Kick-off: magnetically levitated turbomolecular pump

Makers of etch and deposition tools need an oil-free high-vacuum pump that bolts to the process chamber and runs for years in corrosive gas. We will build 600 a year.

**Interfaces**
- Inlet: ISO-F 200, twelve holes of 11 on a 260 circle.
- Outlet: KF40. Nitrogen purge: KF10.
- Water: quarter-inch tube, 2 L/min at 5 to 25 °C and 3 bar.
- A separate controller, 850 VA, levitates and drives the rotor through one cable. 230 V mains is available for heating.

**Targets**
- Nitrogen pumping speed of 1600 L/s at the inlet, with everything fitted.
- Works against a backing pressure of 200 Pa.
- At most 400 mm from floor to inlet face, and at most 40 kg.
- Runs upright or lying on its side.
- No oil or grease anywhere in the vacuum.
- Withstands chlorine and fluorine process gases. Their by-products settle on anything cooler than 60 °C, so the exhaust path must stay warmer than that.
- An M3 screw or nut dropped in the chamber must not reach the rotor. An air inrush that presses with 150 N on the inlet must not push anything onto it either.
- A mains failure at full speed must not damage the pump.
- If the rotor bursts or seizes, nothing leaves the housing and the pump stays on the chamber.

**Cost and making**
Factory cost should stay under 9,000 euros. We are a precision machining company without a foundry, and dedicated tooling for this product may cost 150,000 euros in all. The rotor will cost what it costs, so look for savings in whatever repeats many times inside the pump.

# The design

**What the inlet and the limits allow**

1. *Rotor 212 mm across, 36,500 rpm.* Blades must move about as fast as nitrogen molecules, roughly 470 m/s. The tips reach 0.106 m × 3,822 rad/s = 405 m/s. The open ring of the first row is 314 cm², through which 11.8 L/s per cm² arrives: 3,700 L/s. The target means catching 43% of that. A 240 mm rotor would catch more, but mass grows roughly with diameter squared: 35 kg × (240/212)² = 45 kg, over the limit.

2. *Eight blade rows, then a threaded drag stage.* At 200 Pa a nitrogen molecule flies only about 0.03 mm between collisions, so further blade rows would do little there. A smooth skirt on the rotor drags the gas down eight spiral grooves instead, which shrink from 8.2 to 2.2 mm deep.

3. *Spindle inside the rotor.* Bearings and motor form a spindle about 205 mm long. Placed below the rotor it would add 148 mm and make the pump 510 mm high. The rotor is therefore a bell over the spindle's column, and the pump stands 362 mm high.

4. *Rotor of aluminium 7075-T6.* Hoop stress in the skirt is 2,810 × (0.075 × 3,822)² = 231 MPa. 6061-T6 yields at about 276 MPa, too close. A steel skirt would see 645 MPa from spinning alone. 7075-T6 yields at about 500 MPa cold but creeps when hot; the rotor's temperature, and the life of skirt, blade roots and bolt holes at it, are still to be worked out.

**Keeping the rotor off everything**

5. *Five controlled axes.* Passive magnet rings would save coils. With the pump on its side they must hold about 51 N within the 0.1 mm backup clearance, so 510 N/mm. Such rings push axially with twice that stiffness: 153 N at 0.15 mm off centre. With the weight that is 204 N, more than the axial magnet's 175 N.

6. *Axial magnet.* Two steel cups pull on a 62 mm disc. With 240 turns, 2.8 A and two 0.5 mm gaps the field is 0.84 T. On 1,043 mm² of pole that gives 296 N centred, and 175 N with the rotor landed.

7. *Radial magnets.* The upper one is 25 mm long, the lower 13 mm, because most of the weight hangs at the top. The upper pulls 86 N when landed, against about 50 N with the pump on its side.

8. *Order of gaps.* Dry backup bearings stand 0.1 mm clear radially and 0.15 mm axially. Magnet gaps are 0.3 and 0.5 mm, blade gaps 1 to 1.5 mm, the skirt gap 0.8 mm. The skirt grows about 0.25 mm at speed, so its gap cannot be much smaller.

9. *Motor.* A two-pole samarium-cobalt ring turns in a twelve-slot stator. Spinning alone loads the magnet with 8,400 × (0.0178 × 3,822)² = 39 MPa, about its tensile strength. A titanium sleeve, 0.04 mm tight, presses on it with about 9.6 MPa. That squeezes the ring by 9.6 × 17.8 / 3.3 = 52 MPa and holds it together.

**Stator rows around a one-piece rotor**

10. *Half rings pressed from sheet.* The pump holds 300 stator vanes, 180,000 a year. Milling them would defeat the cost aim. Each row is two half rings of 5052 sheet with the vanes bent up and a flat underside, so that they slide in from the sides.

11. *The case clamps the stack.* Case and base flanges stand 1 mm apart. Sixteen M8 screws at 8 N m press about 80 kN through spacers and stator rims, and no row needs its own fastening.

**When the rotor lets go**

12. *Room to stretch, then a solid wall.* Aluminium spacers can stretch 1 mm before they touch the stainless case, except at the top one's centring edge. The drag stator's barrel has 1 mm too, but 0.5 mm at its lower end. Behind it stands the aluminium base, whose hold on a burst skirt must be calculated before the crash test. A seizure in 3 to 5 ms gives an estimated 10 to 16 kN m. Eight 8 mm dowels at 126 mm radius carry 16 kN m at 316 MPa in shear, to spare the case screws. That these unhardened pins and their aluminium seats bear it isn't shown: prove it by a sum, or fit more and harder pins, before release.

**Warm exhaust, cool motor**

13. *Heater round the base, water under it.* A 300 W silicone band warms the exhaust. Motor heat flows through the aluminium column and base into a cooling plate. One unbroken stainless tube lies in the plate, so water meets no aluminium and no joint inside the pump. A base probe lets an outside temperature control switch heater and water.

14. *Nitrogen through the spindle.* It enters the electrical cavity, rises through the column and leaves under the bell, which keeps process gas off coils and magnets.

**Falling screws**

15. *Punched screen on a ribbed frame.* Holes of 2.5 mm stop even a bare M3 shank, about 2.9 mm thick. Holes of 5.2 mm would stop a head or nut, both 5.5 mm wide, but a headless screw could drop through end-on, and the shank of a long headed one could hang down to the rotor, 9.9 mm below the screen's top. The small holes cost speed. Standing 3 mm apart, they take up 63% of the 305 cm² between the ribs, and 86% of the gas that enters them gets through the 0.4 mm sheet: 305 × 0.63 × 0.86 × 11.8 = 1,950 L/s. The open inlet passes 329 × 11.8 = 3,880 L/s. Of the pump's 1,300 L/s this leaves 1 / (1/1,300 + 1/1,950 − 1/3,880), about 980 L/s; the larger holes would leave 1,100. Six ribs, 4 × 5 mm, carry the screen; their undersides run 4.5 mm above the rotor.

**Making 600 a year**

- Rotor: turned, five-axis milled, nickel-plated, balanced. The passages have 2.5 mm root radii for the cutter.
- Case and stubs: turned from stainless 304. The steel, with its long plastic stretch, absorbs burst energy.
- Base, column, spacers, drag stator: turned and milled from 6061-T6, nickel-plated against the gas. The drag grooves run out at both ends for the cutter.
- Stator halves: three press tools.
- Bearing and sensor cores: stamped laminations with one outline for all four. The motor core has its own.
- Coils: wound and impregnated; all but the two axial ones are then potted in the column.
- Shaft: 42CrMo4, hardened and ground, with reliefs at its seats.
- Heater covers: laser-cut and rolled.
- Bought: backup bearings, magnet, hermetic connector, heater, axial sensor, speed pickup, temperature probes, seals, clamp, elbows, feet.

**Assembly**

1. Slide targets, sleeves and magnet onto the shaft, tighten the nut, grind and balance.
2. String the wound cores on their key, shrink them into the column at 150 °C and pot them. Fit the upper backup bearing.
3. Insert the shaft. From below add the upper cup with its bearings, disc, nut, gap ring, lower cup and memory board.
4. Bolt the column to the base. Fit connector, bottom cover, cooling plate and legs.
5. Screw in the drag stator, shrink on the rotor at 110 °C, bolt it and trim the balance.
6. Working upward, slide in each stator pair and lower a spacer over it.
7. Lower the case and tighten it crosswise. Add screen, ports, heater and covers.

**Check against the brief**

- Interfaces: met. Inlet ISO-F 200, outlet KF40 with a 38 mm bore, purge KF10, quarter-inch water elbows.
- 1600 L/s: missed. The estimate is 1,300 L/s without the screen and about 980 with it, still to be measured. The shortfall is the price of the mass limit, which holds the rotor's diameter down, and of the dropped-screw rule, which calls for the screen. Enlarging the rotor by area alone would take at least 35 kg × 1,600/980 = 57 kg. Question to the buyer before release: may mass and inlet grow, or will about 980 L/s do?
- 200 Pa backing: to be tested.
- Height: met, 362 mm of 400 on its rubber feet.
- Mass: met, 35 kg of 40.
- Upright or on its side: met by calculation. Upright, the axial magnet lifts 175 N against a weight of 51 N; on the side, the upper radial magnet lifts 86 N against about 50 N.
- Water: 2 L/min runs at 2.2 m/s in the 4.35 mm bore and loses about 0.1 bar in the tube. Flow and tightness at 3 bar to be tested.
- Controller supply of 850 VA: to be tested.
- No oil or grease: met. The backup bearings run dry.
- Process gas: metal in the gas path is stainless or nickel-plated, but the spindle's laminations and titanium sleeve rely on the purge. Life to be tested.
- Exhaust above 60 °C: to be tested, in particular with 5 °C water. Running water wins: 300 W warms 2 L/min by only 2 K. The outside control must therefore shut it off before the base falls to 60 °C, with a valve that isn't in the model yet.
- Dropped M3 screw or nut: met. The screen's 2.5 mm holes are too narrow for any M3 shank, with or without a head, and for a nut.
- 150 N inrush: the frame sags about 1.2 mm of its 4.5 mm even if all of it acts at the centre. The thin screen between ribs is to be tested. The frame collapses near 300 N.
- Mains failure: the motor feeds the levitation until the shaft lands at low speed. To be tested.
- Burst or seizure: to be proved by a crash test. The drag stator has twenty-four screws, because twelve would bear about 11 kN m, less than the worst estimate of 16. Twenty-four bear 2 × 11 = 22 kN m. On the chamber, twelve M10 screws see 16,000 / (12 × 0.13 × 58) = 177 MPa in shear; grade 8.8 stands about 480.
- 9,000 euros and 150,000 euros of tooling: not costed, so open until parts and tools are priced. Pressed stators, repeated spacers and the shared core outline serve both.

Other weak spots: the first bending mode is estimated at 800 Hz against 608 Hz running, and the signal leads are twisted but not screened. Both need checking on the first complete pump, the bending mode before it runs up to full speed: the rotor's mass lowers that mode, so the bare spindle would not show it. The rotor's shrink fit, 0.024 mm on 20 mm, may open as the bore stretches and warms; whether the bolts then keep it centred needs a sum.

design.py (build123d, millimetres) builds the pieces and their assembly, and ends with product, the parts list, where each made piece names the folder of its shop programs. Its other words: bodies: what moves as one, the first standing still; joins: how the copies of a body hold; joints: a tree, each at 0 in the pose drawn; flexible: thin and springy; order: each copy with the way it comes from, and how far; show: about six seconds of the product at work; in_place: wound, tied or threaded where it sits; yearly: how many are made in a year; spec: the ratings, loads, sizes and flows of such a product; harnesses: wires and cables with their ends, holds and runs, cut to length; fills: oil, gas, sand, potting or vacuum in a vessel, not drawn. Part 1 of 2:

FILE: design.py
"""Magnetically levitated compound turbomolecular pump of the 1600 L/s class, 36,500 rpm."""
from collections import namedtuple
from math import asin, cos, degrees, hypot, radians, sin, sqrt, tan

from build123d import *


PITCH = {3: 0.5, 4: 0.7, 5: 0.8, 6: 1, 8: 1.25, 10: 1.5}
CLEAR = {3: 3.4, 4: 4.5, 5: 5.5, 6: 6.6, 8: 9, 10: 11}
SINK = {5: (10, 5.5), 6: (11, 6.2)}  # counterbores: diameter and depth
GLAND = {2: (2.7, 1.5), 3: (4, 2.3)}  # O-ring cord: width and depth of its groove
PLAY, EDGE = 0.05, 0.5  # off a spigot's radius, chamfer
SLIDE, CORE_SHRINK, ROTOR_SHRINK, MAGNET_SHRINK = 0.01, 0.048, 0.012, 0.02  # on the radius of ground or honed seats
UP, DOWN = (Align.CENTER, Align.CENTER, Align.MIN), (Align.CENTER, Align.CENTER, Align.MAX)
Bolts = namedtuple("Bolts", "m r n start")
Seal = namedtuple("Seal", "bore cord")
Port = namedtuple("Port", "angle r z bore depth seal bolts thread")
Flange = namedtuple("Flange", "rim recess tube bore length foot foot_t")
Stator = namedtuple("Stator", "height neck vanes angle t")
Row = namedtuple("Row", "stator height root blades root_angle tip_angle root_t")
Bearing = namedtuple("Bearing", "bore outside width")
Coil = namedtuple("Coil", "build length")

# Legs and cooling plate
PAD_D, PAD_SOLE_D, PAD_H, PAD_PLATE_T, PAD_M, PAD_STUD = 30, 25, 15, 2, 8, 20  # without its rubber foot a leg takes an anchor bolt
LEG_H, LEG_AF, FOOT_D, FOOT_T, STUD_L = 33, 19, 29, 2.5, 26
LEGS = Bolts(10, 104, 4, 45)
PLATE_R, PLATE_BORE_R, PLATE_T = 122, 77, 11
PLATE_BOLTS = Bolts(5, 106, 4, 20)  # clear of the port bores above
TUBE_D, TUBE_WALL, TUBE_BEND, TUBE_LINK, TUBE_LOOP, TUBE_END, TUBE_ANGLE = 6.35, 1, 13, 12, 88, 156, 30
TUBE_BED_W, TUBE_BED_H = 8, 9
TUBE_PIVOT = hypot(TUBE_LOOP + TUBE_BEND, TUBE_LINK)
TUBE_LEAN = degrees(asin(TUBE_BEND / TUBE_PIVOT) + asin(TUBE_LINK / TUBE_PIVOT))
TUBE_STRAIGHT = TUBE_END - sqrt(TUBE_PIVOT ** 2 - TUBE_BEND ** 2)
PLATE_Z = PAD_H + LEG_H
BASE_Z = PLATE_Z + PLATE_T
TUBE_Z = PLATE_Z + TUBE_BED_H - TUBE_D / 2

# Base, heights from its underside; angles from the outlet toward the purge port
BASE_R, BASE_H, FLANGE_R, BASE_FLANGE_T = 121.5, 144, 134, 18
NECK_R, NECK_H, NECK_SEAL_Z, REGISTER_H = 117, 9.5, 5, 3
CAVITY_R, BOSS_R, BOSS_H, WELL_R, CHANNEL_R, CHANNEL_Z = 58, 70, 95, 94, 93.5, 55
COVER_H, COVER_T, RIB_R, RIB_H, SEAM = 48, 0.8, 132.7, 8.5, 0.8
COVER_Z = BASE_H - BASE_FLANGE_T - COVER_H - 0.3
COVER_ANGLES, COVER_ROWS, COVER_SLOT = (5, 55, 125, 175), (4, COVER_H - 4), 10
LEAD_ANGLE, LEAD_Z, LEAD_HOLE, LEAD_FLATS, LEAD_SLOT = -58, 15, 11.1, 10, (6.4, 28)  # heater lead, above the cover's edge
HEATER_R, HEATER_W, HEATER_T, HEATER_PAD, HEATER_Z, HEATER_ARC, HEATER_END = 108, 28, 1.5, 2.5, 10, 310, LEAD_ANGLE - 46
CLIP_ANGLE, CLIP_R, CLIP_W, CLIP_T, CLIP_SCREW, EARTH_ANGLE, EARTH_Z = LEAD_ANGLE - 17, 5.3, 12, 1.8, 11.5, LEAD_ANGLE - 42, 33
HANK_Z, HANK_R, HANK_STRAIGHT, HANK_BACK, HANK_PITCH, STRANDS, STRAND_R = PLATE_Z + 20, 31, 19, -11, 6.2, 7, 3  # the heater lead, tied up
BOOT_D, BOOT_NECK_D, BOOT_L, PLUG_L, PLUG_NECK_D, STRAP_W, STRAP_T = 21, 13, 109, 55, 9, 4.8, 1.2
OUTLET = Port(0, 117, 44, 38, 45, Seal(41, 2), Bolts(5, 27.5, 4, 45), 10)
PURGE = Port(35, 120, 36, 8, 64, Seal(14, 2), Bolts(3, 15, 4, 45), 8)
SOCKET = Port(-90, 115, 30, 32, 62, Seal(37, 2), Bolts(3, 28, 4, 45), 8)
PROBE_ANGLE, PROBE_Z, PROBE_SEAT, PROBE_RECESS, PROBE_THREAD = -54, 29, 114, 23, 14
EYE_ANGLES, EYE_Z, EYE_THREAD = (-79, 79, 169), BASE_H - BASE_FLANGE_T / 2, 15  # M8 eyes for a three-leg sling
LID_R, LID_T, LID_BOLTS, LID_SEAL = 76, 6, Bolts(5, 70, 6, 30), Seal(121, 3)
KF40 = Flange(55, 41.2, 44, OUTLET.bore, 38, 64, 8)  # ISO 2861 KF40
KF10 = Flange(30, 12.2, 14, 10, 28, 38, 6)  # ISO 2861 KF10
KF_RIM, KF_RECESS, KF_WEB, KF_SLOPE = 3, 2.5, 3.9, tan(radians(15))
JACK_HOLES = Bolts(4, OUTLET.bolts.r, 2, 0)
CLAMP_R, CLAMP_BORE_R, CLAMP_W, CLAMP_HINGE, CLAMP_PIVOT, CLAMP_LUG = 34, 23.5, 16, (-35, 0), (38, -8.5), 14

# Case
CASE_Z = BASE_Z + BASE_H + 1  # the flanges stay apart: the screws, at 8 N m, clamp the stator stack
CASE_R, CASE_BORE_R, CASE_H, CASE_FLANGE_T = 117.5, 113, 158, 21.5
CASE_BOLTS, CASE_SEAL = Bolts(8, 126, 16, 0), Seal(229, 3)
DOWELS, DOWEL_L, DOWEL_H, DOWEL_HOLE = Bolts(8, CASE_BOLTS.r, 8, 17), 24, 10, 8.2  # take the torque of a rotor crash off the screws
INLET_R, INLET_T, INLET_RECESS_R, INLET_BOLTS = 142.5, 16, 106.6, Bolts(10, 130, 12, 15)  # ISO-F 200
SCREEN_Z, SCREEN_R, SCREEN_T, MESH_PITCH, MESH_D = 150.5, INLET_RECESS_R - 0.2, 0.4, 3, 2.5  # too narrow for an M3 shank
LEDGE_R, FRAME_R, FRAME_T, FRAME_HUB_R, FRAME_RIBS, FRAME_RIB_W = 104.5, 102.4, 5, 7, 6, 4
SNAP_D, SNAP_ARC, CORE_RING_ARC, SNAP_GROOVE, SNAP_DEPTH = 2, 350, 340, 2.2, 1  # wire rings in bores

# Pumping stages from the inlet down; worked out for nitrogen, 1300 L/s and a compression of 2e9
TIP_R, TIP_T, ROOT_FILLET, SHROUD_R, STEP_R, SPACER_R, STEP_H, ROW_GAP = 106, 0.7, 2.5, 107, 110, 112, 2, 1.5
RIM_R, NECK_GAP, VANE_RING, SPOKE_W, SLIT, HALF_GAP = STEP_R - 0.2, 1.2, 3, 2, 1, 0.5
UPPER, MIDDLE, LOWER = Stator(10, 34, 28, 35, 1), Stator(7, 45, 32, 24, 1), Stator(5, 60, 40, 20, 0.6)
ROWS = [Row(UPPER, 15, 35, 15, 50, 28, 2), Row(MIDDLE, 11, 46, 19, 44, 26, 1.7), Row(LOWER, 7.5, 61, 27, 28, 20, 1.4),
        *[Row(LOWER, 5.5, 61, 37, 26, 16, 1.4)] * 5]
DRAG_Z, DRAG_R, DRAG_FLANGE_T, DRAG_TOP, DRAG_L, DRAG_BOLTS = CASE_Z - 4, WELL_R - 1, 14.5, 12, 82, Bolts(6, 100.5, 24, 15)
SKIRT_R, SKIRT_T, SKIRT_GAP, BELL_R, WEB_T, RECESS_R = 78, 6, 0.8, 50, 34, 26
GROOVES, GROOVE_LEAD, GROOVE_LAND, GROOVE_IN_R, GROOVE_OUT_R = 8, 160, 4, 87, 81
STAGE_H = [row.height + row.stator.height + 2 * ROW_GAP for row in ROWS]
STATOR_Z = [DRAG_Z + DRAG_FLANGE_T + sum(STAGE_H[i + 1:]) for i in range(len(ROWS))]
SPACER_H = [STAGE_H[i] - ROWS[i].stator.t for i in (1, 2, 3)]
STACK_TOP, SHROUD_TOP = STATOR_Z[0] + UPPER.t + SPACER_H[0], STATOR_Z[0] + STAGE_H[0] - ROW_GAP
ROTOR_Z, ROTOR_BOLTS, WASHER_R, WASHER_T, VENT_W, VENT_DEPTH = CASE_Z + 92, Bolts(5, 16.5, 6, 0), 23, 4, 3, 0.5
PULLER_HOLES, TOP_TRIM, FOOT_TRIM = Bolts(5, 19, 3, 30), Bolts(4, 19, 6, 30), Bolts(4, 23, 6, 30)  # the trim holes take balancing screws
ROW_Z = [z + row.stator.height + ROW_GAP - ROTOR_Z for z, row in zip(STATOR_Z, ROWS)]

# Spindle
AIR_GAP, THRUST_GAP, BACKUP_GAP, END_PLAY = 0.3, 0.5, 0.1, 0.15
TOP_BEARING, FOOT_BEARING = Bearing(40, 52, 7), Bearing(15, 28, 7)  # sizes of 6808 and 7902
DAMPER_T, PROUD = 0.75, 0.2  # the bearings stand proud of their seats, so that the retainers clamp them
TOP_BOLTS, FOOT_BOLTS, RETAINER_T, SUNK_HEAD = Bolts(3, 31, 3, 0), Bolts(3, 20, 3, 30), 3, 6.72
COLUMN_Z, COLUMN_H, COLUMN_R, COLUMN_ROOF, COLUMN_FLANGE_T, COLUMN_DROP = BASE_Z + BOSS_H, 124, 48, 10, 10, 27
COLUMN_BOLTS = Bolts(6, 64, 6, 0)
SPIGOT_R, SPIGOT_L, COLLAR_R, COLLAR_T, JOURNAL_L, BREATHER_D, BREATHER_L = 10, WEB_T - 0.5, 22, 14, 17, 4, 43
RELIEF_W, RELIEF_DEPTH = 1.5, 0.3
SEAT_R, TARGET_R, MAGNET_R, SHOULDER_R, DISC_BORE_R, NUT_M, NUT_GRIP = 14.5, 19.8, 17.8, 9.5, 6, 8, 9.5
SENSOR_L, UPPER_L, MOTOR_L, LOWER_L, SHORT_L, LONG_L = 8, 28, 24, 16, 8, 14  # rings on the shaft
STACK_M, STACK_PITCH, STACK_NUT_R, STACK_NUT_H, STACK_RELIEF, STACK_PIN_R = 24, 1, 19.5, 5, 2.5, 16
RINGS = [SENSOR_L, SHORT_L, UPPER_L, LONG_L, MOTOR_L, LONG_L, LOWER_L, SHORT_L, SENSOR_L]
RING_Z = [ROTOR_Z - COLLAR_T - JOURNAL_L - sum(RINGS[:i + 1]) for i in range(len(RINGS))]
OVERHANG = 1.5  # of a target beyond each face of its core
CORE_Z = [z + OVERHANG for z in RING_Z[::2]]
CORE_R, YOKE_R, POLE_W, COIL_R, POWER_COIL, SENSOR_COIL = 42, 32, 9, 30.5, Coil(3.7, 9.5), Coil(1.2, 6)
SLOT_R, TOOTH_W, END_TURN, LACING_R, LACING_H, THERMISTOR_T = 21.6, 4.5, 9, 30, 3, 1.5
PACK_TOP, PACK_BORE_R, KEY_PLACE, KEY_D, KEY_L = CORE_Z[0] + SENSOR_L - 2 * OVERHANG, 39.5, Rot(0, 0, 22.5) * Pos(37.5, 0), 3, 138
DUCT_R, DUCT_L, DUCT_W, SIGNAL_ANGLE, POWER_ANGLE, CUP_NOTCH = 36.75, 13, 4.5, 135, 225, 20  # signals and power go down apart
CUP_Z, CUP_R, CUP_BORE_R, CUP_FLANGE_R, CUP_FLANGE_T, UPPER_CUP_H = COLUMN_Z - COLUMN_DROP, 38, 13, 54, 6, 22
CUP_BOLTS, TIE_BOLTS, LEAD_NOTCH = Bolts(4, 50, 4, 22.5), Bolts(3, 35, 4, 45), 5
POCKET_R, POCKET_W, POCKET_H = 18, 10, 13
DISC_R, DISC_T, NUT_R, NUT_H, NUT_THREAD, NUT_AF, NUT_FLAT_H, PIN_R, PIN_D = 31, 8, 11, 17, 11.5, 20, 8, 8, 3
CELL_D, PICKUP_D, CELL_L, CELL_COLLAR, CELL_GAP, CUP_FLOOR = 8, 4, 5, 0.8, 0.8, 4
LOWER_CUP_H = NUT_H + CELL_GAP + CELL_L - THRUST_GAP
GAP_RING_H = DISC_T + 2 * THRUST_GAP
GAP_RING_Z = CUP_Z - UPPER_CUP_H - GAP_RING_H
DISC_Z = GAP_RING_Z + THRUST_GAP
HUB_Z = CUP_Z + PROUD - 2 * FOOT_BEARING.width - END_PLAY
BOARD_W, BOARD_L, BOARD_T, BOARD_X, BOARD_HOLES, STANDOFF_H = 24, 46, 1.6, 20, 36, 5
BOARD_NETS = ["GND", "SDA", "SCL", "+5V", "TEMP"]
SOLE_Z, FRAME_EARTH_R, LUG_T, LOCK_T = GAP_RING_Z - LOWER_CUP_H, 33, 0.8, 0.5
BOARD_Z = SOLE_Z - STANDOFF_H
PIN_PITCH, SOCKET_FLANGE_T, SOCKET_BACK, INNER_PLUG_L = 3.2, 3, 4, 8
PINS = [(PIN_PITCH * j * sqrt(3) / 2, PIN_PITCH * (i + j / 2)) for j in range(-4, 5) for i in range(4, -5, -1) if abs(i + j) <= 4]


def level(z):
    return Pos(0, 0, z)


def side(angle, r, z):
    """A place on the pump's side: its z points outward, its y upward."""
    return Rot(0, 0, angle) * Location((0, -r, z), (90, 0, 0))


def circle_of(bolts):
    return [Rot(0, 0, bolts.start + 360 * i / bolts.n) * Pos(bolts.r, 0) for i in range(bolts.n)]


def section(*corners):
    """Half section of a turned piece; a corner is (r, z), (r, z, chamfer) or (r, z, 0, radius)."""
    with BuildSketch(Plane.XZ) as sketch:
        Polygon(*[corner[:2] for corner in corners], align=None)
        for r, z, *size in corners:
            if size:
                vertex = sketch.vertices().sort_by_distance((r, z))[0]
                (chamfer if size[0] else fillet)(vertex, size[-1])
    return sketch.sketch


def ring(inner, outer, height, edge=None):
    with BuildPart() as piece:
        Cylinder(outer, height, align=UP)
        if inner:
            Hole(inner)
        if edge:
            chamfer(piece.edges().filter_by(GeomType.CIRCLE), edge)
    return piece.part


def tap(places, m, depth):
    """Blind threads, drilled two pitches deeper."""
    with Locations(*places):
        Cylinder(m / 2, depth, align=DOWN, mode=Mode.SUBTRACT)
        Cylinder((m - PITCH[m]) / 2, depth + 2 * PITCH[m], align=DOWN, mode=Mode.SUBTRACT)


def clear(bolts):
    with Locations(*circle_of(bolts)):
        Hole(CLEAR[bolts.m] / 2)


def counterbore(face, bolts):
    d, depth = SINK[bolts.m]
    with Locations(*face * circle_of(bolts)):
        CounterBoreHole(CLEAR[bolts.m] / 2, d / 2, depth)


def tap_through(bolts):
    with Locations(*circle_of(bolts)):
        Hole(bolts.m / 2)


def gland(face, seal):
    width, depth = GLAND[seal.cord]
    with Locations(face * level(-depth)):
        add(ring(seal.bore / 2, seal.bore / 2 + width, depth), mode=Mode.SUBTRACT)


FLIP = Rot(180, 0, 0)
COVER_SCREWS = [(hand * angle, z) for hand in (1, -1) for angle in COVER_ANGLES for z in COVER_ROWS]
HEATER_SCREWS = [side(EARTH_ANGLE, HEATER_R, COVER_Z + EARTH_Z), side(CLIP_ANGLE, HEATER_R, COVER_Z + LEAD_Z + CLIP_SCREW)]
CASE_THREAD, COLUMN_THREAD, LID_THREAD, LEG_THREAD, COVER_THREAD, PULLER_THREAD, PAD_THREAD = 15.5, 12, 12, 18, 6.5, 12, 22
ROTOR_THREAD, CUP_THREAD, TIE_THREAD, RETAINER_THREAD, BOARD_THREAD, EARTH_THREAD = 8.5, 8, 10, 6, 4.5, 8


# ---- Housing

def make_case():
    neck, stack, shroud, ledge = CASE_H - INLET_T, STACK_TOP - CASE_Z, SHROUD_TOP - CASE_Z, SCREEN_Z - FRAME_T
    with BuildPart() as case:
        revolve(section(
            (CASE_BORE_R, NECK_H), (NECK_R, NECK_H), (NECK_R, 1.5), (NECK_R + 0.8, 0),
            (FLANGE_R, 0, EDGE), (FLANGE_R, CASE_FLANGE_T, EDGE), (CASE_R, CASE_FLANGE_T, 0, 2),
            (CASE_R, neck, 0, 3), (INLET_R, neck, 1), (INLET_R, CASE_H, 1), (INLET_RECESS_R, CASE_H, EDGE),
            (INLET_RECESS_R, ledge), (LEDGE_R, ledge), (LEDGE_R, shroud + 2.5), (SHROUD_R, shroud), (SHROUD_R, stack),
            (STEP_R, stack), (STEP_R, stack - STEP_H + EDGE), (CASE_BORE_R, stack - STEP_H + EDGE)), Axis.Z)
        with Locations(level(SCREEN_Z + SCREEN_T)):  # snap ring groove
            Cylinder(INLET_RECESS_R + SNAP_DEPTH, SNAP_GROOVE, align=UP, mode=Mode.SUBTRACT)
        with Locations(*level(DOWEL_H) * circle_of(DOWELS)):
            Cylinder(DOWEL_HOLE / 2, DOWEL_H, align=DOWN, mode=Mode.SUBTRACT)
            Cone(DOWEL_HOLE / 2, 0, 0.3 * DOWEL_HOLE, align=UP, mode=Mode.SUBTRACT)
        with Locations(*circle_of(CASE_BOLTS)):
            Hole(CLEAR[CASE_BOLTS.m] / 2, CASE_FLANGE_T)
        with Locations(*level(CASE_H) * circle_of(INLET_BOLTS)):
            Hole(CLEAR[INLET_BOLTS.m] / 2, INLET_T)
    return case.part


def base_section():
    flange, top = BASE_H - BASE_FLANGE_T, BASE_H + NECK_H
    seat, neck, (width, depth) = DRAG_Z - BASE_Z, NECK_R - PLAY, GLAND[CASE_SEAL.cord]
    low, high = BASE_H + NECK_SEAL_Z - width / 2, BASE_H + NECK_SEAL_Z + width / 2
    return section(
        (CAVITY_R, 0, EDGE), (BASE_R, 0, EDGE), (BASE_R, COVER_Z), (RIB_R, COVER_Z), (RIB_R, COVER_Z + RIB_H),
        (HEATER_R, COVER_Z + RIB_H), (HEATER_R, flange - RIB_H), (RIB_R, flange - RIB_H), (RIB_R, flange), (FLANGE_R, flange, EDGE),
        (FLANGE_R, BASE_H, EDGE), (neck, BASE_H), (neck, low), (NECK_R - depth, low), (NECK_R - depth, high), (neck, high),
        (neck, top, EDGE), (STEP_R, top, EDGE), (STEP_R, seat), (WELL_R, seat, EDGE), (WELL_R, BOSS_H), (CAVITY_R, BOSS_H, EDGE))


def make_base():
    with BuildPart() as base:
        revolve(base_section(), Axis.Z)
        with Locations(level(CHANNEL_Z)):  # exhaust channel
            add(ring(BOSS_R, CHANNEL_R, BOSS_H - CHANNEL_Z), mode=Mode.SUBTRACT)
        for port in OUTLET, PURGE, SOCKET:
            face = side(port.angle, port.r, port.z)
            with Locations(side(port.angle, port.r, COVER_Z / 2)):
                Box(BASE_R, COVER_Z, 10, align=UP, mode=Mode.SUBTRACT)
            with Locations(face):
                Cylinder(port.bore / 2, port.depth, align=DOWN, mode=Mode.SUBTRACT)
            gland(face, port.seal)
            tap(face * circle_of(port.bolts), port.bolts.m, port.thread)
        with Locations(side(PROBE_ANGLE, PROBE_SEAT, PROBE_Z)):
            Cylinder(PROBE_RECESS / 2, 10, align=UP, mode=Mode.SUBTRACT)
        tap([side(PROBE_ANGLE, PROBE_SEAT, PROBE_Z)], 8, PROBE_THREAD)
        gland(FLIP, LID_SEAL)
        tap(level(BASE_H) * circle_of(CASE_BOLTS), CASE_BOLTS.m, CASE_THREAD)
        with Locations(*level(BASE_H) * circle_of(DOWELS)):
            Hole(DOWELS.m / 2, DOWEL_L - DOWEL_H + 1)
        tap(level(DRAG_Z - BASE_Z) * circle_of(DRAG_BOLTS), DRAG_BOLTS.m, COLUMN_THREAD)
        tap(level(BOSS_H) * circle_of(COLUMN_BOLTS), COLUMN_BOLTS.m, COLUMN_THREAD)
        tap(FLIP * circle_of(LID_BOLTS), LID_BOLTS.m, LID_THREAD)
        tap(FLIP * circle_of(PLATE_BOLTS), PLATE_BOLTS.m, LID_THREAD)
        tap(FLIP * circle_of(LEGS), LEGS.m, LEG_THREAD)
        tap([side(angle, RIB_R, COVER_Z + z) for angle, z in COVER_SCREWS], 3, COVER_THREAD)
        tap([side(angle, FLANGE_R, EYE_Z) for angle in EYE_ANGLES], 8, EYE_THREAD)
        tap(HEATER_SCREWS, 4, EARTH_THREAD)
    return base.part


def make_bottom_cover():
    with BuildPart() as lid:
        add(ring(0, LID_R, LID_T, EDGE))
        clear(LID_BOLTS)
    return lid.part


def stub(kf, port):
    back = kf.length - KF_RIM - KF_SLOPE * (kf.rim - kf.tube) / 2
    with BuildPart() as piece:
        revolve(section(
            (kf.bore / 2, 0), (kf.foot / 2, 0, EDGE), (kf.foot / 2, kf.foot_t, EDGE), (kf.tube / 2, kf.foot_t), (kf.tube / 2, back),
            (kf.rim / 2, kf.length - KF_RIM), (kf.rim / 2, kf.length), (kf.recess / 2, kf.length),
            (kf.recess / 2, kf.length - KF_RECESS), (kf.bore / 2, kf.length - KF_RECESS)), Axis.Z)
        with Locations(*circle_of(port.bolts)):
            Hole(CLEAR[port.bolts.m] / 2, kf.foot_t)
    return piece.part


def make_outlet_stub():
    with BuildPart() as outlet:
        add(stub(KF40, OUTLET))
        with Locations(*circle_of(JACK_HOLES)):
            Hole(JACK_HOLES.m / 2, KF40.foot_t)
    return outlet.part


def make_purge_stub():
    return stub(KF10, PURGE)


def cover_openings(hand):
    """Angle, height and outline of the screw holes, slotted at the seams, and of the heater lead's keyhole."""
    hole, slot = Circle(CLEAR[3] / 2), SlotOverall(COVER_SLOT, CLEAR[3])
    keyhole = (Circle(LEAD_HOLE / 2) & Rectangle(2 * LEAD_HOLE, LEAD_FLATS)) + Pos(0, -LEAD_Z) * SlotOverall(2 * LEAD_SLOT[1], LEAD_SLOT[0], rotation=90)
    openings = [(hand * angle, z, hole if angle in COVER_ANGLES[1:-1] else slot) for angle in COVER_ANGLES for z in COVER_ROWS]
    return openings + [(LEAD_ANGLE, LEAD_Z, keyhole)] * (hand < 0)


def heater_cover(hand):
    openings = cover_openings(hand)
    with BuildPart() as cover:
        add(ring(RIB_R, RIB_R + COVER_T, COVER_H))
        split(bisect_by=Plane((hand * SEAM / 2, 0, 0), z_dir=(hand, 0, 0)))
        for angle, z, opening in openings:
            extrude(side(angle, RIB_R, z) * opening, 2, both=True, mode=Mode.SUBTRACT)
    return cover.part


def make_right_cover():
    return heater_cover(1)


def make_left_cover():
    return heater_cover(-1)


def water_path():
    with BuildLine() as path:
        inward = PolarLine(side(TUBE_ANGLE, TUBE_END, 0).position, TUBE_STRAIGHT, 90 + TUBE_ANGLE)
        first = JernArc(inward @ 1, inward % 1, TUBE_BEND, TUBE_LEAN - 90)
        link = PolarLine(first @ 1, TUBE_LINK, direction=first % 1)
        JernArc(link @ 1, link % 1, TUBE_LOOP, 180 - TUBE_ANGLE - TUBE_LEAN)
        mirror(about=Plane.YZ)
    return path.wire()


def make_water_tube():
    with BuildPart() as tube:
        with BuildSketch(side(TUBE_ANGLE, TUBE_END, 0)):
            Circle(TUBE_D / 2)
            Circle(TUBE_D / 2 - TUBE_WALL, mode=Mode.SUBTRACT)
        sweep(path=water_path())
    return tube.part


def make_cooling_plate():
    with BuildPart() as plate:
        add(ring(PLATE_BORE_R, PLATE_R, PLATE_T, 1))
        with BuildSketch(side(TUBE_ANGLE, TUBE_END, 0)):
            SlotOverall(2 * TUBE_BED_H, TUBE_BED_W, rotation=90)
        sweep(path=water_path(), mode=Mode.SUBTRACT)
        clear(LEGS)
        counterbore(FLIP, PLATE_BOLTS)
    return plate.part


def make_leg():
    r = LEGS.m / 2
    with BuildPart() as leg:
        revolve(section((0, 0), (FOOT_D / 2, 0, EDGE), (FOOT_D / 2, FOOT_T), (r - 1, FOOT_T), (r - 1, LEG_H + 3), (r, LEG_H + 3),
                        (r, LEG_H + STUD_L, 1), (0, LEG_H + STUD_L)), Axis.Z)
        with BuildSketch():
            RegularPolygon(LEG_AF / 2, 6, major_radius=False)
        extrude(amount=LEG_H)
        tap([FLIP], PAD_M, PAD_THREAD)
    return leg.part


def mesh_centres():
    """The middle opening takes the screw, with plain sheet round it."""
    n = int(1.2 * FRAME_R / MESH_PITCH) + 1
    grid = [(MESH_PITCH * (i + j % 2 / 2), MESH_PITCH * j * sqrt(3) / 2) for j in range(-n, n + 1) for i in range(-n, n + 1)]
    return [(x, y) for x, y in grid if FRAME_HUB_R < hypot(x, y) < FRAME_R - 1 or x == y == 0]


def make_inlet_screen():
    with BuildPart() as screen:
        holes = [Wire.make_circle((MESH_D if any(centre) else CLEAR[4]) / 2, Plane(centre)) for centre in mesh_centres()]
        extrude(Face(Wire.make_circle(SCREEN_R), holes), SCREEN_T, clean=False)
    return screen.part


def make_screen_frame():
    """Its ribs keep the screen off the rotor in an air inrush."""
    with BuildPart() as frame:
        with BuildSketch():
            Circle(SCREEN_R)
            Circle(FRAME_R, mode=Mode.SUBTRACT)
            Circle(FRAME_HUB_R)
            with PolarLocations(FRAME_R / 2 + 1, FRAME_RIBS):
                Rectangle(FRAME_R, FRAME_RIB_W)
        extrude(amount=FRAME_T)
        Hole(2)
    return frame.part


def wire_ring(bore, arc):
    with BuildPart() as snap:
        with BuildSketch(Plane.XZ), Locations((bore + SNAP_DEPTH - SNAP_D / 2, 0)):
            Circle(SNAP_D / 2)
        revolve(axis=Axis.Z, revolution_arc=arc)
    return snap.part


def make_snap_ring():
    return wire_ring(INLET_RECESS_R, SNAP_ARC)


# ---- Pumping stages

def passage(row):
    """What is milled out between two twisted, tapered blades; their upper edges lead, clockwise seen from the inlet."""
    pitch = 360 / row.blades
    with BuildPart() as piece:
        for z in -row.height / 2 - 0.2, row.height / 2 + 0.2:
            near, far = ([Vector(x, (hand * t / 2 - z * cos(radians(angle))) / sin(radians(angle))).rotate(Axis.Z, turn)
                          for x, angle, t in ((row.root, row.root_angle, row.root_t), (TIP_R + 0.5, row.tip_angle, TIP_T))]
                         for hand, turn in ((1, 0), (-1, pitch)))
            with BuildSketch(Plane.XY.offset(row.height / 2 + z)):
                Polygon(*near, (near[1] + far[1]) * 0.55, *reversed(far), align=None)
                fillet(vertices().sort_by(Axis.X)[:2], ROOT_FILLET)
        loft(ruled=True)
    return piece.part


def rotor_section():
    """The bell, with the discs that the blades are cut from."""
    hem, shoulder = DRAG_Z + DRAG_TOP - DRAG_L - ROTOR_Z, ROW_Z[-1] - LOWER.height - 2 * ROW_GAP
    outside = [(RECESS_R, ROW_Z[0] + ROWS[0].height, 1)]
    for row, z in zip(ROWS, ROW_Z):
        outside += [(TIP_R, z + row.height), (TIP_R, z), (row.stator.neck, z), (row.stator.neck, z - row.stator.height - 2 * ROW_GAP)]
    return section(
        *outside, (SKIRT_R, shoulder), (SKIRT_R, hem, EDGE), (SKIRT_R - SKIRT_T, hem, EDGE), (SKIRT_R - SKIRT_T, shoulder - 30, 0, 20),
        (BELL_R, shoulder, 0, 20), (BELL_R, -24, 0, 10), (BELL_R - 24, 0, 0, 5), (SPIGOT_R, 0), (SPIGOT_R, WEB_T),
        (RECESS_R, WEB_T, 0, 3))


def make_rotor():
    with BuildPart() as rotor:
        revolve(rotor_section(), Axis.Z)
        with Locations(*circle_of(ROTOR_BOLTS)):
            Hole(CLEAR[ROTOR_BOLTS.m] / 2, WEB_T)
        tap(level(WEB_T) * circle_of(PULLER_HOLES), PULLER_HOLES.m, PULLER_THREAD)
        add([one for row, z in zip(ROWS, ROW_Z) for one in level(z) * PolarLocations(0, row.blades) * passage(row)], mode=Mode.SUBTRACT)
    return rotor.part


def vane_sizes(stator):
    """Near and far end of a window along its spoke, and the vane's width at each."""
    pitch, lean = radians(360 / stator.vanes), radians(stator.angle)
    near, far = stator.neck + NECK_GAP + VANE_RING, (TIP_R + EDGE) * cos(pitch)
    narrow = (near + SLIT) * tan(pitch) - SPOKE_W - SLIT - 1.5 * stator.t * lean
    return near, far, narrow, (stator.height - stator.t * (2 - cos(lean))) / sin(lean)


def vane(stator):
    """Bent up from its spoke on a radius of one thickness; it leans against the blades."""
    near, far, narrow, wide = vane_sizes(stator)
    centre = (near + SLIT, SPOKE_W, 2 * stator.t)
    length = far - near - 2 * SLIT
    with BuildPart() as piece:
        with BuildSketch(Plane.XZ.offset(-SPOKE_W)), Locations((near + SLIT, 0)):
            Rectangle(length, stator.t, align=Align.MIN)
        revolve(axis=Axis(centre, (1, 0, 0)), revolution_arc=stator.angle)
        with BuildSketch(Location(centre, (stator.angle, 0, 0)) * level(-2 * stator.t)):
            Polygon((0, 0), (length, 0), (length, wide), (0, narrow), align=None)
        extrude(amount=stator.t)
    return piece.part


def stator_half(stator):
    near, far, *_ = vane_sizes(stator)
    slope, spokes = tan(radians(360 / stator.vanes)), PolarLocations(0, stator.vanes // 2, 0, 180).locations
    with BuildPart() as half:
        with BuildSketch():
            Circle(RIM_R)
            Circle(stator.neck + NECK_GAP, mode=Mode.SUBTRACT)
            with Locations(*spokes):
                Polygon((near, SPOKE_W), (far, SPOKE_W), (far, far * slope), (near, near * slope), align=None, mode=Mode.SUBTRACT)
            split(bisect_by=Plane.ZX.offset(HALF_GAP / 2))
        extrude(amount=stator.t)
        add(spokes * vane(stator))
    return half.part


def make_upper_stator():
    return stator_half(UPPER)


def make_middle_stator():
    return stator_half(MIDDLE)


def make_lower_stator():
    return stator_half(LOWER)


def spacer(top):
    """Stands on a stator's rim; its apron centres that rim and ends short of the step in the ring below."""
    with BuildPart() as piece:
        revolve(section((SHROUD_R, 0), (STEP_R, 0), (STEP_R, -STEP_H), (SPACER_R, -STEP_H), (SPACER_R, top - STEP_H),
                        (STEP_R - PLAY, top - STEP_H), (STEP_R - PLAY, top, 0.3), (SHROUD_R, top)), Axis.Z)
    return piece.part


def make_upper_spacer():
    return spacer(SPACER_H[0])


def make_middle_spacer():
    return spacer(SPACER_H[1])


def make_lower_spacer():
    return spacer(SPACER_H[2])


def drag_section():
    bore, foot = SKIRT_R + SKIRT_GAP, DRAG_TOP - DRAG_L
    return section((bore, foot), (DRAG_R, foot, 1), (DRAG_R, 0), (STEP_R - PLAY, 0, EDGE), (STEP_R - PLAY, DRAG_FLANGE_T, 0.3),
                   (SHROUD_R, DRAG_FLANGE_T), (SHROUD_R, DRAG_TOP), (bore, DRAG_TOP))


def make_drag_stator():
    """Right-hand grooves, steadily shallower toward the outlet."""
    foot = DRAG_TOP - DRAG_L
    with BuildPart() as land:
        with BuildSketch(Plane.XZ), Locations((SKIRT_R - 1, foot - 2 * GROOVE_LAND)):
            Rectangle(GROOVE_IN_R - SKIRT_R + 2, GROOVE_LAND, align=Align.MIN)
        sweep(path=Edge.make_helix(GROOVE_LEAD, DRAG_L + 3 * GROOVE_LAND, SKIRT_R, (0, 0, foot - 2 * GROOVE_LAND)), is_frenet=True)
    with BuildPart() as stator:
        revolve(drag_section(), Axis.Z)
        with BuildPart(mode=Mode.SUBTRACT):
            revolve(section((SKIRT_R, foot), (GROOVE_OUT_R, foot), (GROOVE_IN_R, DRAG_TOP), (SKIRT_R, DRAG_TOP)), Axis.Z)
            with PolarLocations(0, GROOVES):
                add(land.part, mode=Mode.SUBTRACT)
        counterbore(level(DRAG_TOP), DRAG_BOLTS)
    return stator.part


# ---- Shaft and what turns with it

def shaft_steps():
    """Radius and lower end of each step, from the spigot down; a third size is its lead-in chamfer."""
    rings = RING_Z[-1] - ROTOR_Z
    return [(SPIGOT_R + ROTOR_SHRINK, 0), (COLLAR_R, -COLLAR_T), (TOP_BEARING.bore / 2 - BACKUP_GAP, -COLLAR_T - JOURNAL_L),
            (SEAT_R - SLIDE, rings + STACK_RELIEF, EDGE), (STACK_M / 2 - STACK_PITCH, rings), (STACK_M / 2, rings - STACK_NUT_H - EDGE, 0.7),
            (SHOULDER_R, CUP_Z + PROUD + END_PLAY - ROTOR_Z), (FOOT_BEARING.bore / 2 - BACKUP_GAP, HUB_Z - ROTOR_Z),
            (DISC_BORE_R - SLIDE / 2, DISC_Z + 3 - ROTOR_Z, EDGE)]


def shaft_reliefs():
    """Radius and lower end of the grinding relief at each shoulder that another piece sits against."""
    spigot, _, journal, seat, *_, foot, disc = shaft_steps()
    return [spigot, (seat[0], journal[1] - RELIEF_W), (disc[0], foot[1] - RELIEF_W)]


BREATHERS = [side(angle, COLLAR_R, -COLLAR_T / 2) for angle in (0, 180)]


def make_shaft():
    corners, top, nut = [(0, SPIGOT_L)], SPIGOT_L, DISC_Z - ROTOR_Z
    for r, z, *lead_in in shaft_steps():
        corners += [(r, top, 1) if top == SPIGOT_L else (r, top), (r, z, *lead_in)]
        top = z
    with BuildPart() as shaft:
        revolve(section(*corners, (NUT_M / 2 - 1, top), (NUT_M / 2 - 1, nut), (NUT_M / 2, nut), (NUT_M / 2, nut - NUT_GRIP, 1),
                        (0, nut - NUT_GRIP)), Axis.Z)
        for r, z in shaft_reliefs():
            add(level(z) * ring(r - RELIEF_DEPTH, r, RELIEF_W), mode=Mode.SUBTRACT)
        tap(circle_of(ROTOR_BOLTS), ROTOR_BOLTS.m, ROTOR_THREAD)
        with Locations(level(SPIGOT_L)):  # the room under the washer plate breathes purge gas
            Hole(BREATHER_D / 2, BREATHER_L)
        with Locations(*BREATHERS):
            Hole(VENT_W / 2, COLLAR_R)
    return shaft.part


def make_sensor_target():
    return ring(SEAT_R, TARGET_R, SENSOR_L)


def make_upper_target():
    return ring(SEAT_R, TARGET_R, UPPER_L)


def make_lower_target():
    return ring(SEAT_R, TARGET_R, LOWER_L)


def make_short_sleeve():
    return ring(SEAT_R, TARGET_R, SHORT_L, 0.3)


def make_long_sleeve():
    return ring(SEAT_R, TARGET_R, LONG_L, 0.3)


def make_magnet_sleeve():
    return ring(MAGNET_R - MAGNET_SHRINK, TARGET_R, MOTOR_L, 0.3)


def make_stack_nut():
    """Clamps targets, sleeves and magnet against the shaft's shoulder."""
    with BuildPart() as nut:
        add(ring(STACK_M / 2, STACK_NUT_R, STACK_NUT_H))
        with PolarLocations(STACK_PIN_R, 2):
            Hole(PIN_D / 2)
    return nut.part


def disc_section(stock=0):
    """The hub's face is ground to give the end play."""
    bore, hub = DISC_BORE_R - stock, HUB_Z - DISC_Z + stock
    return section((bore, 0, 0.3), (DISC_R, 0, 0.3), (DISC_R, DISC_T, 0.3), (SHOULDER_R, DISC_T, 0, 1), (SHOULDER_R, hub), (bore, hub, 0.3 + 2 * stock))


def make_thrust_disc():
    with BuildPart() as disc:
        revolve(disc_section(), Axis.Z)
        tap_through(FOOT_TRIM)
    return disc.part


NUT_MARKS = [Pos(PIN_R, 0) * FLIP, Pos(-PIN_R, 0, NUT_H)]


def make_shaft_nut():
    """Its closed end is the axial sensor's target, and the hole there marks each turn; a second hole balances it."""
    with BuildPart() as nut:
        add(ring(0, NUT_R, NUT_H, EDGE))
        tap([level(NUT_H)], NUT_M, NUT_THREAD)
        with Locations(*NUT_MARKS):
            Hole(PIN_D / 2, PIN_D)
        with GridLocations(0, NUT_AF + NUT_R, 1, 2):
            Box(NUT_AF, NUT_R, NUT_FLAT_H, align=UP, mode=Mode.SUBTRACT)
    return nut.part


def make_washer_plate():
    """Shuts the spigot off from the process; the groove under it vents the bolt holes through the trim holes."""
    with BuildPart() as washer:
        Cylinder(WASHER_R, WASHER_T, align=UP)
        add(ring(ROTOR_BOLTS.r - VENT_W / 2, ROTOR_BOLTS.r + VENT_W / 2, VENT_DEPTH), mode=Mode.SUBTRACT)
        clear(ROTOR_BOLTS)
        tap_through(TOP_TRIM)
    return washer.part


# ---- Column, magnetic bearings and motor

def make_column():
    """Cores and spacers stand between the shoulder under its roof and the ring in its mouth."""
    roof, seat, mouth, foot = COLUMN_H - COLUMN_ROOF, TOP_BEARING.outside / 2 + DAMPER_T, CORE_R + 4, -COLUMN_DROP - REGISTER_H
    lip, floor, shoulder = TOP_BEARING.outside / 2 - 1.5, COLUMN_H + PROUD - TOP_BEARING.width, PACK_TOP - COLUMN_Z
    with BuildPart() as column:
        revolve(section(
            (CUP_FLANGE_R, foot, EDGE), (CAVITY_R - PLAY, foot, EDGE), (CAVITY_R - PLAY, 0), (BOSS_R, 0), (BOSS_R, COLUMN_FLANGE_T, EDGE),
            (COLUMN_R, COLUMN_FLANGE_T, 0, 5), (COLUMN_R, COLUMN_H, 6), (seat, COLUMN_H, 0.3), (seat, floor), (lip, floor), (lip, roof),
            (PACK_BORE_R + 1, roof, 0, 1), (PACK_BORE_R + 1, shoulder), (CORE_R, shoulder), (CORE_R, 7.5 - COLUMN_DROP),
            (mouth, 3 - COLUMN_DROP), (mouth, -COLUMN_DROP), (CUP_FLANGE_R, -COLUMN_DROP)), Axis.Z)
        with Locations(level(CORE_Z[-1] - COLUMN_Z), level(shoulder)):  # groove for the ring, relief for the hone
            Cylinder(CORE_R + SNAP_DEPTH, SNAP_GROOVE, align=DOWN, mode=Mode.SUBTRACT)
        with Locations(level(COLUMN_H) * KEY_PLACE):
            Hole(KEY_D / 2 + PLAY, COLUMN_ROOF)
        clear(COLUMN_BOLTS)
        tap(level(COLUMN_H) * circle_of(TOP_BOLTS), TOP_BOLTS.m, RETAINER_THREAD)
        tap([level(-COLUMN_DROP) * place * FLIP for place in circle_of(CUP_BOLTS)], CUP_BOLTS.m, CUP_THREAD)
    return column.part


def make_short_core_spacer():
    return ring(PACK_BORE_R, CORE_R - PLAY, SHORT_L + 2 * OVERHANG, 0.3)


def make_long_core_spacer():
    return ring(PACK_BORE_R, CORE_R - PLAY, LONG_L + 2 * OVERHANG, 0.3)


def make_core_key():
    """Runs through all five cores into the column's roof, and lines their axes up."""
    return ring(0, KEY_D / 2, KEY_L)


def make_core_ring():
    return wire_ring(CORE_R, CORE_RING_ARC)


def retainer(bearing, bolts, margin):
    with BuildPart() as piece:
        add(ring(bearing.outside / 2 - 1.5, bolts.r + margin, RETAINER_T))
        clear(bolts)
    return piece.part


def make_upper_retainer():
    return retainer(TOP_BEARING, TOP_BOLTS, 3.5)


def make_lower_retainer():
    with BuildPart() as piece:
        add(retainer(FOOT_BEARING, FOOT_BOLTS, 5))
        with Locations(*level(RETAINER_T) * circle_of(FOOT_BOLTS)):
            CounterSinkHole(CLEAR[FOOT_BOLTS.m] / 2, SUNK_HEAD / 2, counter_sink_angle=90)
    return piece.part


def core(target, poles=8, width=POLE_W, yoke=YOKE_R, shoes=False):
    with BuildPart() as stack:
        with BuildSketch():
            Circle(CORE_R + CORE_SHRINK)
            Circle(yoke, mode=Mode.SUBTRACT)
            with PolarLocations(yoke / 2, poles, 180 / poles):
                Rectangle(yoke + 1, width)
            if shoes:
                Circle(SLOT_R)
                with PolarLocations(SLOT_R, poles):
                    Rectangle(4, 2.2, mode=Mode.SUBTRACT)
            Circle(TARGET_R + AIR_GAP, mode=Mode.SUBTRACT)
            with Locations(*[Rot(0, 0, angle) * Pos(DUCT_R, 0) for angle in (SIGNAL_ANGLE, POWER_ANGLE)]):
                SlotOverall(DUCT_L, DUCT_W, rotation=90, mode=Mode.SUBTRACT)
            with Locations(KEY_PLACE):
                Circle(KEY_D / 2 + PLAY, mode=Mode.SUBTRACT)
        extrude(amount=target - 2 * OVERHANG)
    return stack.part


def make_sensor_core():
    return core(SENSOR_L)


def make_upper_core():
    return core(UPPER_L)


def make_lower_core():
    return core(LOWER_L)


def make_motor_core():
    return core(MOTOR_L, 12, TOOTH_W, LACING_R, shoes=True)


def pole_winding(target, coil):
    """Eight coils, joined in pairs; their ends are laced into a ring on each side."""
    length = target - 2 * OVERHANG
    with BuildPart() as winding:
        with BuildSketch(*[side(22.5 + 45 * i, COIL_R, length / 2) for i in range(8)]):
            RectangleRounded(POLE_W + 2 * coil.build, length + 2 * coil.build, coil.build)
            Rectangle(POLE_W, length, mode=Mode.SUBTRACT)
        extrude(amount=-coil.length)
        with Locations(level(1 - coil.build - LACING_H), level(length + coil.build - 1)):
            add(ring(COIL_R - coil.length + 1, LACING_R, LACING_H))
    return winding.part


def make_sensor_winding():
    return pole_winding(SENSOR_L, SENSOR_COIL)


def make_upper_winding():
    return pole_winding(UPPER_L, POWER_COIL)


def make_lower_winding():
    return pole_winding(LOWER_L, POWER_COIL)


def make_motor_winding():
    """Three phases, two poles, in twelve slots."""
    length = MOTOR_L - 2 * OVERHANG
    with BuildPart() as winding:
        with BuildSketch():
            Circle(LACING_R - 0.3)
            Circle(SLOT_R + 0.5, mode=Mode.SUBTRACT)
            with PolarLocations(LACING_R / 2, 12, 15):
                Rectangle(LACING_R, TOOTH_W + 0.6, mode=Mode.SUBTRACT)
        extrude(amount=length)
        for root, tip in (0, -END_TURN), (length, length + END_TURN):
            revolve(section((SLOT_R, root), (LACING_R, root), (LACING_R, tip, 0, 3), (SLOT_R, tip, 0, 3)), Axis.Z)
    return winding.part


def coil_pocket(face):
    with Locations(face * level(-POCKET_H)):
        add(ring(POCKET_R, POCKET_R + POCKET_W, POCKET_H), mode=Mode.SUBTRACT)
    with Locations(face * Pos(-CUP_R, 0)):
        Box(2 * (CUP_R - POCKET_R) - POCKET_W, LEAD_NOTCH, LEAD_NOTCH, align=DOWN, mode=Mode.SUBTRACT)


def upper_cup_section():
    seat, pair = FOOT_BEARING.outside / 2 + DAMPER_T, 2 * FOOT_BEARING.width - PROUD
    return section((CUP_BORE_R, -UPPER_CUP_H), (CUP_R, -UPPER_CUP_H, EDGE), (CUP_R, -CUP_FLANGE_T),
                   (CUP_FLANGE_R - PLAY, -CUP_FLANGE_T, EDGE), (CUP_FLANGE_R - PLAY, 0, EDGE), (seat, 0, 0.3), (seat, -pair), (CUP_BORE_R, -pair))


CUP_NOTCHES = [Rot(0, 0, angle) * Pos(CUP_R + EDGE, 0) for angle in (SIGNAL_ANGLE, POWER_ANGLE)]


def make_upper_cup():
    """Its notches are open, so that it comes off past the column's leads when the backup bearings are renewed."""
    with BuildPart() as cup:
        revolve(upper_cup_section(), Axis.Z)
        coil_pocket(level(-UPPER_CUP_H) * FLIP)
        clear(CUP_BOLTS)
        with BuildSketch(), Locations(*CUP_NOTCHES):
            RectangleRounded(2 * CUP_NOTCH, CUP_NOTCH, 5, align=(Align.MIN, Align.CENTER))
        extrude(amount=-CUP_FLANGE_T, mode=Mode.SUBTRACT)
        tap(circle_of(FOOT_BOLTS), FOOT_BOLTS.m, RETAINER_THREAD)
        tap(level(-UPPER_CUP_H) * FLIP * circle_of(TIE_BOLTS), TIE_BOLTS.m, TIE_THREAD)
    return cup.part


def lower_cup_section():
    floor = CUP_FLOOR - LOWER_CUP_H
    return section((0, -LOWER_CUP_H), (CUP_R, -LOWER_CUP_H, EDGE), (CUP_R, 0, EDGE), (CUP_BORE_R, 0), (CUP_BORE_R, floor), (0, floor))


BOARD_PLACES = [Pos(BOARD_X, y) for y in (-BOARD_HOLES / 2, BOARD_HOLES / 2)]


def make_lower_cup():
    with BuildPart() as cup:
        revolve(lower_cup_section(), Axis.Z)
        coil_pocket(level(0))
        clear(TIE_BOLTS)
        Hole(CELL_D / 2 + PLAY)
        with Locations((-PIN_R, 0)):
            Hole(PICKUP_D / 2 + PLAY)
        tap(level(-LOWER_CUP_H) * FLIP * BOARD_PLACES, 3, BOARD_THREAD)
        tap([Pos(0, FRAME_EARTH_R, -LOWER_CUP_H) * FLIP], 4, EARTH_THREAD)
    return cup.part


def make_gap_ring():
    with BuildPart() as piece:
        add(ring(DISC_R + 1, CUP_R, GAP_RING_H))
        clear(TIE_BOLTS)
    return piece.part


def make_axial_coil():
    return ring(POCKET_R + 0.2, POCKET_R + POCKET_W - 0.2, POCKET_H - 0.5)


def make_memory_board():
    with BuildPart() as board:
        Box(BOARD_W, BOARD_L, BOARD_T, align=UP)
        with GridLocations(0, BOARD_HOLES, 1, 2):
            Hole(1.6)
    return board.part


# ---- Bought parts

def make_cap_screw(m, length):
    head, key = {3: (5.5, 2.5), 4: (7, 3), 5: (8.5, 4), 6: (10, 5), 8: (13, 6)}[m]
    with BuildPart() as screw:
        revolve(section((0, -length), (m / 2, -length, m / 10), (m / 2, 0), (head / 2, 0), (head / 2, m, m / 10), (0, m)), Axis.Z)
        with BuildSketch(Plane.XY.offset(m)):
            RegularPolygon(key / 2, 6, major_radius=False)
        extrude(amount=-0.55 * m, mode=Mode.SUBTRACT)
    return screw.part


def make_rotor_bolt():
    with BuildPart() as bolt:
        add(make_cap_screw(ROTOR_BOLTS.m, 45))
        Hole(0.6)
    return bolt.part


def make_sunk_screw():
    with BuildPart() as screw:
        revolve(section((0, -8), (1.5, -8, 0.3), (1.5, 1.5 - SUNK_HEAD / 2), (SUNK_HEAD / 2, 0), (0, 0)), Axis.Z)
        with BuildSketch():
            RegularPolygon(1, 6, major_radius=False)
        extrude(amount=-1.3, mode=Mode.SUBTRACT)
    return screw.part


def make_pan_screw(length):
    with BuildPart() as screw:
        revolve(section((0, -length), (1.5, -length, 0.3), (1.5, 0), (2.8, 0), (2.8, 2.4, 0, 1.4), (0, 2.4)), Axis.Z)
        with Locations(level(2.4)), PolarLocations(0, 2, 0, 180):
            Box(3, 0.7, 1.5, align=DOWN, mode=Mode.SUBTRACT)
    return screw.part


def make_o_ring(seal):
    with BuildPart() as piece:
        Torus((seal.bore + seal.cord) / 2, seal.cord / 2)
    return piece.part


def make_backup_bearing(bearing):  # drawn as one ring
    return ring(bearing.bore / 2, bearing.outside / 2, bearing.width, 0.3)


def make_damper(bearing, rows):  # drawn as the room that its squeezed waves fill
    return ring(bearing.outside / 2, bearing.outside / 2 + DAMPER_T, rows * bearing.width - EDGE, 0.3)


def make_sensor(d):
    """Its collar seats on the lower cup's sole and sets the gap to the nut."""
    with BuildPart() as sensor:
        Cylinder(d / 2, CELL_L, align=UP)
        Cylinder(d / 2 + CELL_COLLAR, CELL_COLLAR, align=DOWN)
    return sensor.part


def make_thermistor():
    with BuildPart() as pad:
        with BuildSketch(Plane.XZ.rotated((0, 0, -4))), Locations((LACING_R, -6)):
            Rectangle(THERMISTOR_T, 5, align=Align.MIN)
        revolve(axis=Axis.Z, revolution_arc=8)
    return pad.part


def make_foot_stud():
    with BuildPart() as stud:
        revolve(section((0, -PAD_PLATE_T), (PAD_D / 2 - 1, -PAD_PLATE_T), (PAD_D / 2 - 1, 0), (PAD_M / 2, 0), (PAD_M / 2, PAD_STUD, 0.8), (0, PAD_STUD)), Axis.Z)
    return stud.part


def make_rubber_foot():
    with BuildPart() as foot:
        revolve(section((0, -PAD_H), (PAD_SOLE_D / 2, -PAD_H, 0, 1.8), (PAD_D / 2, 0), (0, 0)), Axis.Z)
        Hole(PAD_D / 2 - 1, PAD_PLATE_T)
    return foot.part


def make_centring_ring():
    with BuildPart() as piece:
        Cylinder(20.5, 8)
        Cylinder(21, KF_WEB)
        Hole(20)
    return piece.part

def make_outlet_blank():
    rim, recess, flat = KF40.rim / 2, KF40.recess / 2, 16
    back = KF_RIM + KF_SLOPE * (rim - flat)
    with BuildPart() as blank:
        revolve(section((0, KF_RECESS), (recess, KF_RECESS), (recess, 0), (rim, 0), (rim, KF_RIM), (flat, back), (0, back)), Axis.Z)
    return blank.part


def make_clamp_half(hand):
    """The upper (1) or lower (-1) half of the KF40 clamp."""
    root = KF40.rim / 2 + 2
    wide, narrow = (KF_WEB / 2 + KF_RIM + KF_SLOPE * (KF40.rim / 2 - r) for r in (CLAMP_BORE_R, root))
    with BuildPart() as half:
        revolve(section((0, -CLAMP_W / 2), (CLAMP_R, -CLAMP_W / 2, 0, 2.5), (CLAMP_R, CLAMP_W / 2, 0, 2.5), (0, CLAMP_W / 2)), Axis.Z)
        with BuildSketch():  # lugs
            Polygon((-39, -9), (-31, -CLAMP_LUG), (43.5, -CLAMP_LUG), (43.5, CLAMP_LUG), (-31, CLAMP_LUG), (-39, 9), align=None)
            fillet(vertices(), 2)
        extrude(amount=CLAMP_W / 2, both=True)
        split(bisect_by=Plane((0, 3.5 * hand, 0), z_dir=(0, hand, 0)))
        with Locations(CLAMP_HINGE):  # a tongue in a fork
            if hand > 0:
                Box(8, 8, 5.8)
            else:
                with Locations((4, -0.5)):
                    Box(16, 6.5, CLAMP_W)
                Box(9, 9, 6, mode=Mode.SUBTRACT)
            Hole(2)
        revolve(section((0, -CLAMP_W), (CLAMP_BORE_R, -CLAMP_W), (CLAMP_BORE_R, -wide), (root, -narrow), (root, narrow),
                        (CLAMP_BORE_R, wide), (CLAMP_BORE_R, CLAMP_W), (0, CLAMP_W)), Axis.Z, mode=Mode.SUBTRACT)
        with Locations((CLAMP_PIVOT[0] + 3, 0)):  # slot for the swing bolt
            Box(13, 2 * CLAMP_LUG, 5.4, mode=Mode.SUBTRACT)
        with Locations((CLAMP_PIVOT[0], -hand * CLAMP_PIVOT[1])):
            Hole(2)
        for z in CLAMP_W / 2 - 0.6, -CLAMP_W / 2:  # sunk panels
            panel = section((25, z), (30.5, z), (30.5, z + 0.6), (25, z + 0.6))
            for start, arc in (20, 40), (64, 52), (120, 40):
                revolve(Rot(0, 0, start + 90 - 90 * hand) * panel, Axis.Z, arc, mode=Mode.SUBTRACT)
    return half.part


def make_clamp_rivet():
    with BuildPart() as rivet:
        revolve(section((0, 0), (2, 0), (2, CLAMP_W / 2), (3.7, CLAMP_W / 2), (3.7, CLAMP_W / 2 + 1.5, 0, 1.2), (0, CLAMP_W / 2 + 1.5)), Axis.Z)
        mirror(about=Plane.XY)
    return rivet.part


def make_swing_bolt():
    with BuildPart() as bolt:
        Cylinder(3.4, 5.2)
        Cylinder(2.5, 37, rotation=(-90, 0, 0), align=UP)
        Hole(2)
    return bolt.part


def make_wing_nut():
    with BuildPart() as nut:
        extrude(section((3, 3), (13, 15, 0, 4), (12, 28, 0, 2.5), (6, 26, 0, 2), (3, 11)), 1.6, both=True)
        mirror(about=Plane.YZ)
        Cone(5.5, 4.2, 11, align=UP)
        Hole(2.5)
    return nut.part


def make_elbow():
    """Quarter-inch compression elbow, 7/16-20 at both ends; the tube ends at its origin."""
    with BuildPart() as elbow:
        forging = section((-6.4, 2), (6.4, 2), (6.4, 18.4, 0, 6), (-13, 18.4), (-13, 5.6), (-6.4, 5.6, 0, 1))
        extrude(Rot(0, 0, 90) * forging, 6.35, both=True)
        fillet(elbow.faces().filter_by(Axis.X).edges(), 2.5)
        Cylinder(5.55, 8, align=DOWN)
        Cylinder(5, 12, align=UP)
        with Locations(Location((0, 0, 12), (90, 0, 0))):
            Cylinder(4.9, 24, align=UP)
            with Locations(*[level(16 + 1.27 * i) for i in range(6)]):
                Cone(5.55, 4.9, 1, align=UP)
            Cylinder(2.3, 24, align=UP, mode=Mode.SUBTRACT)
            with Locations(level(24)):
                Cone(TUBE_D / 2, 4.2, 3, align=DOWN, mode=Mode.SUBTRACT)
        Cylinder(2.4, 14.5, align=UP, mode=Mode.SUBTRACT)
        Cylinder(TUBE_D / 2, 8, align=DOWN, mode=Mode.SUBTRACT)
    return elbow.part
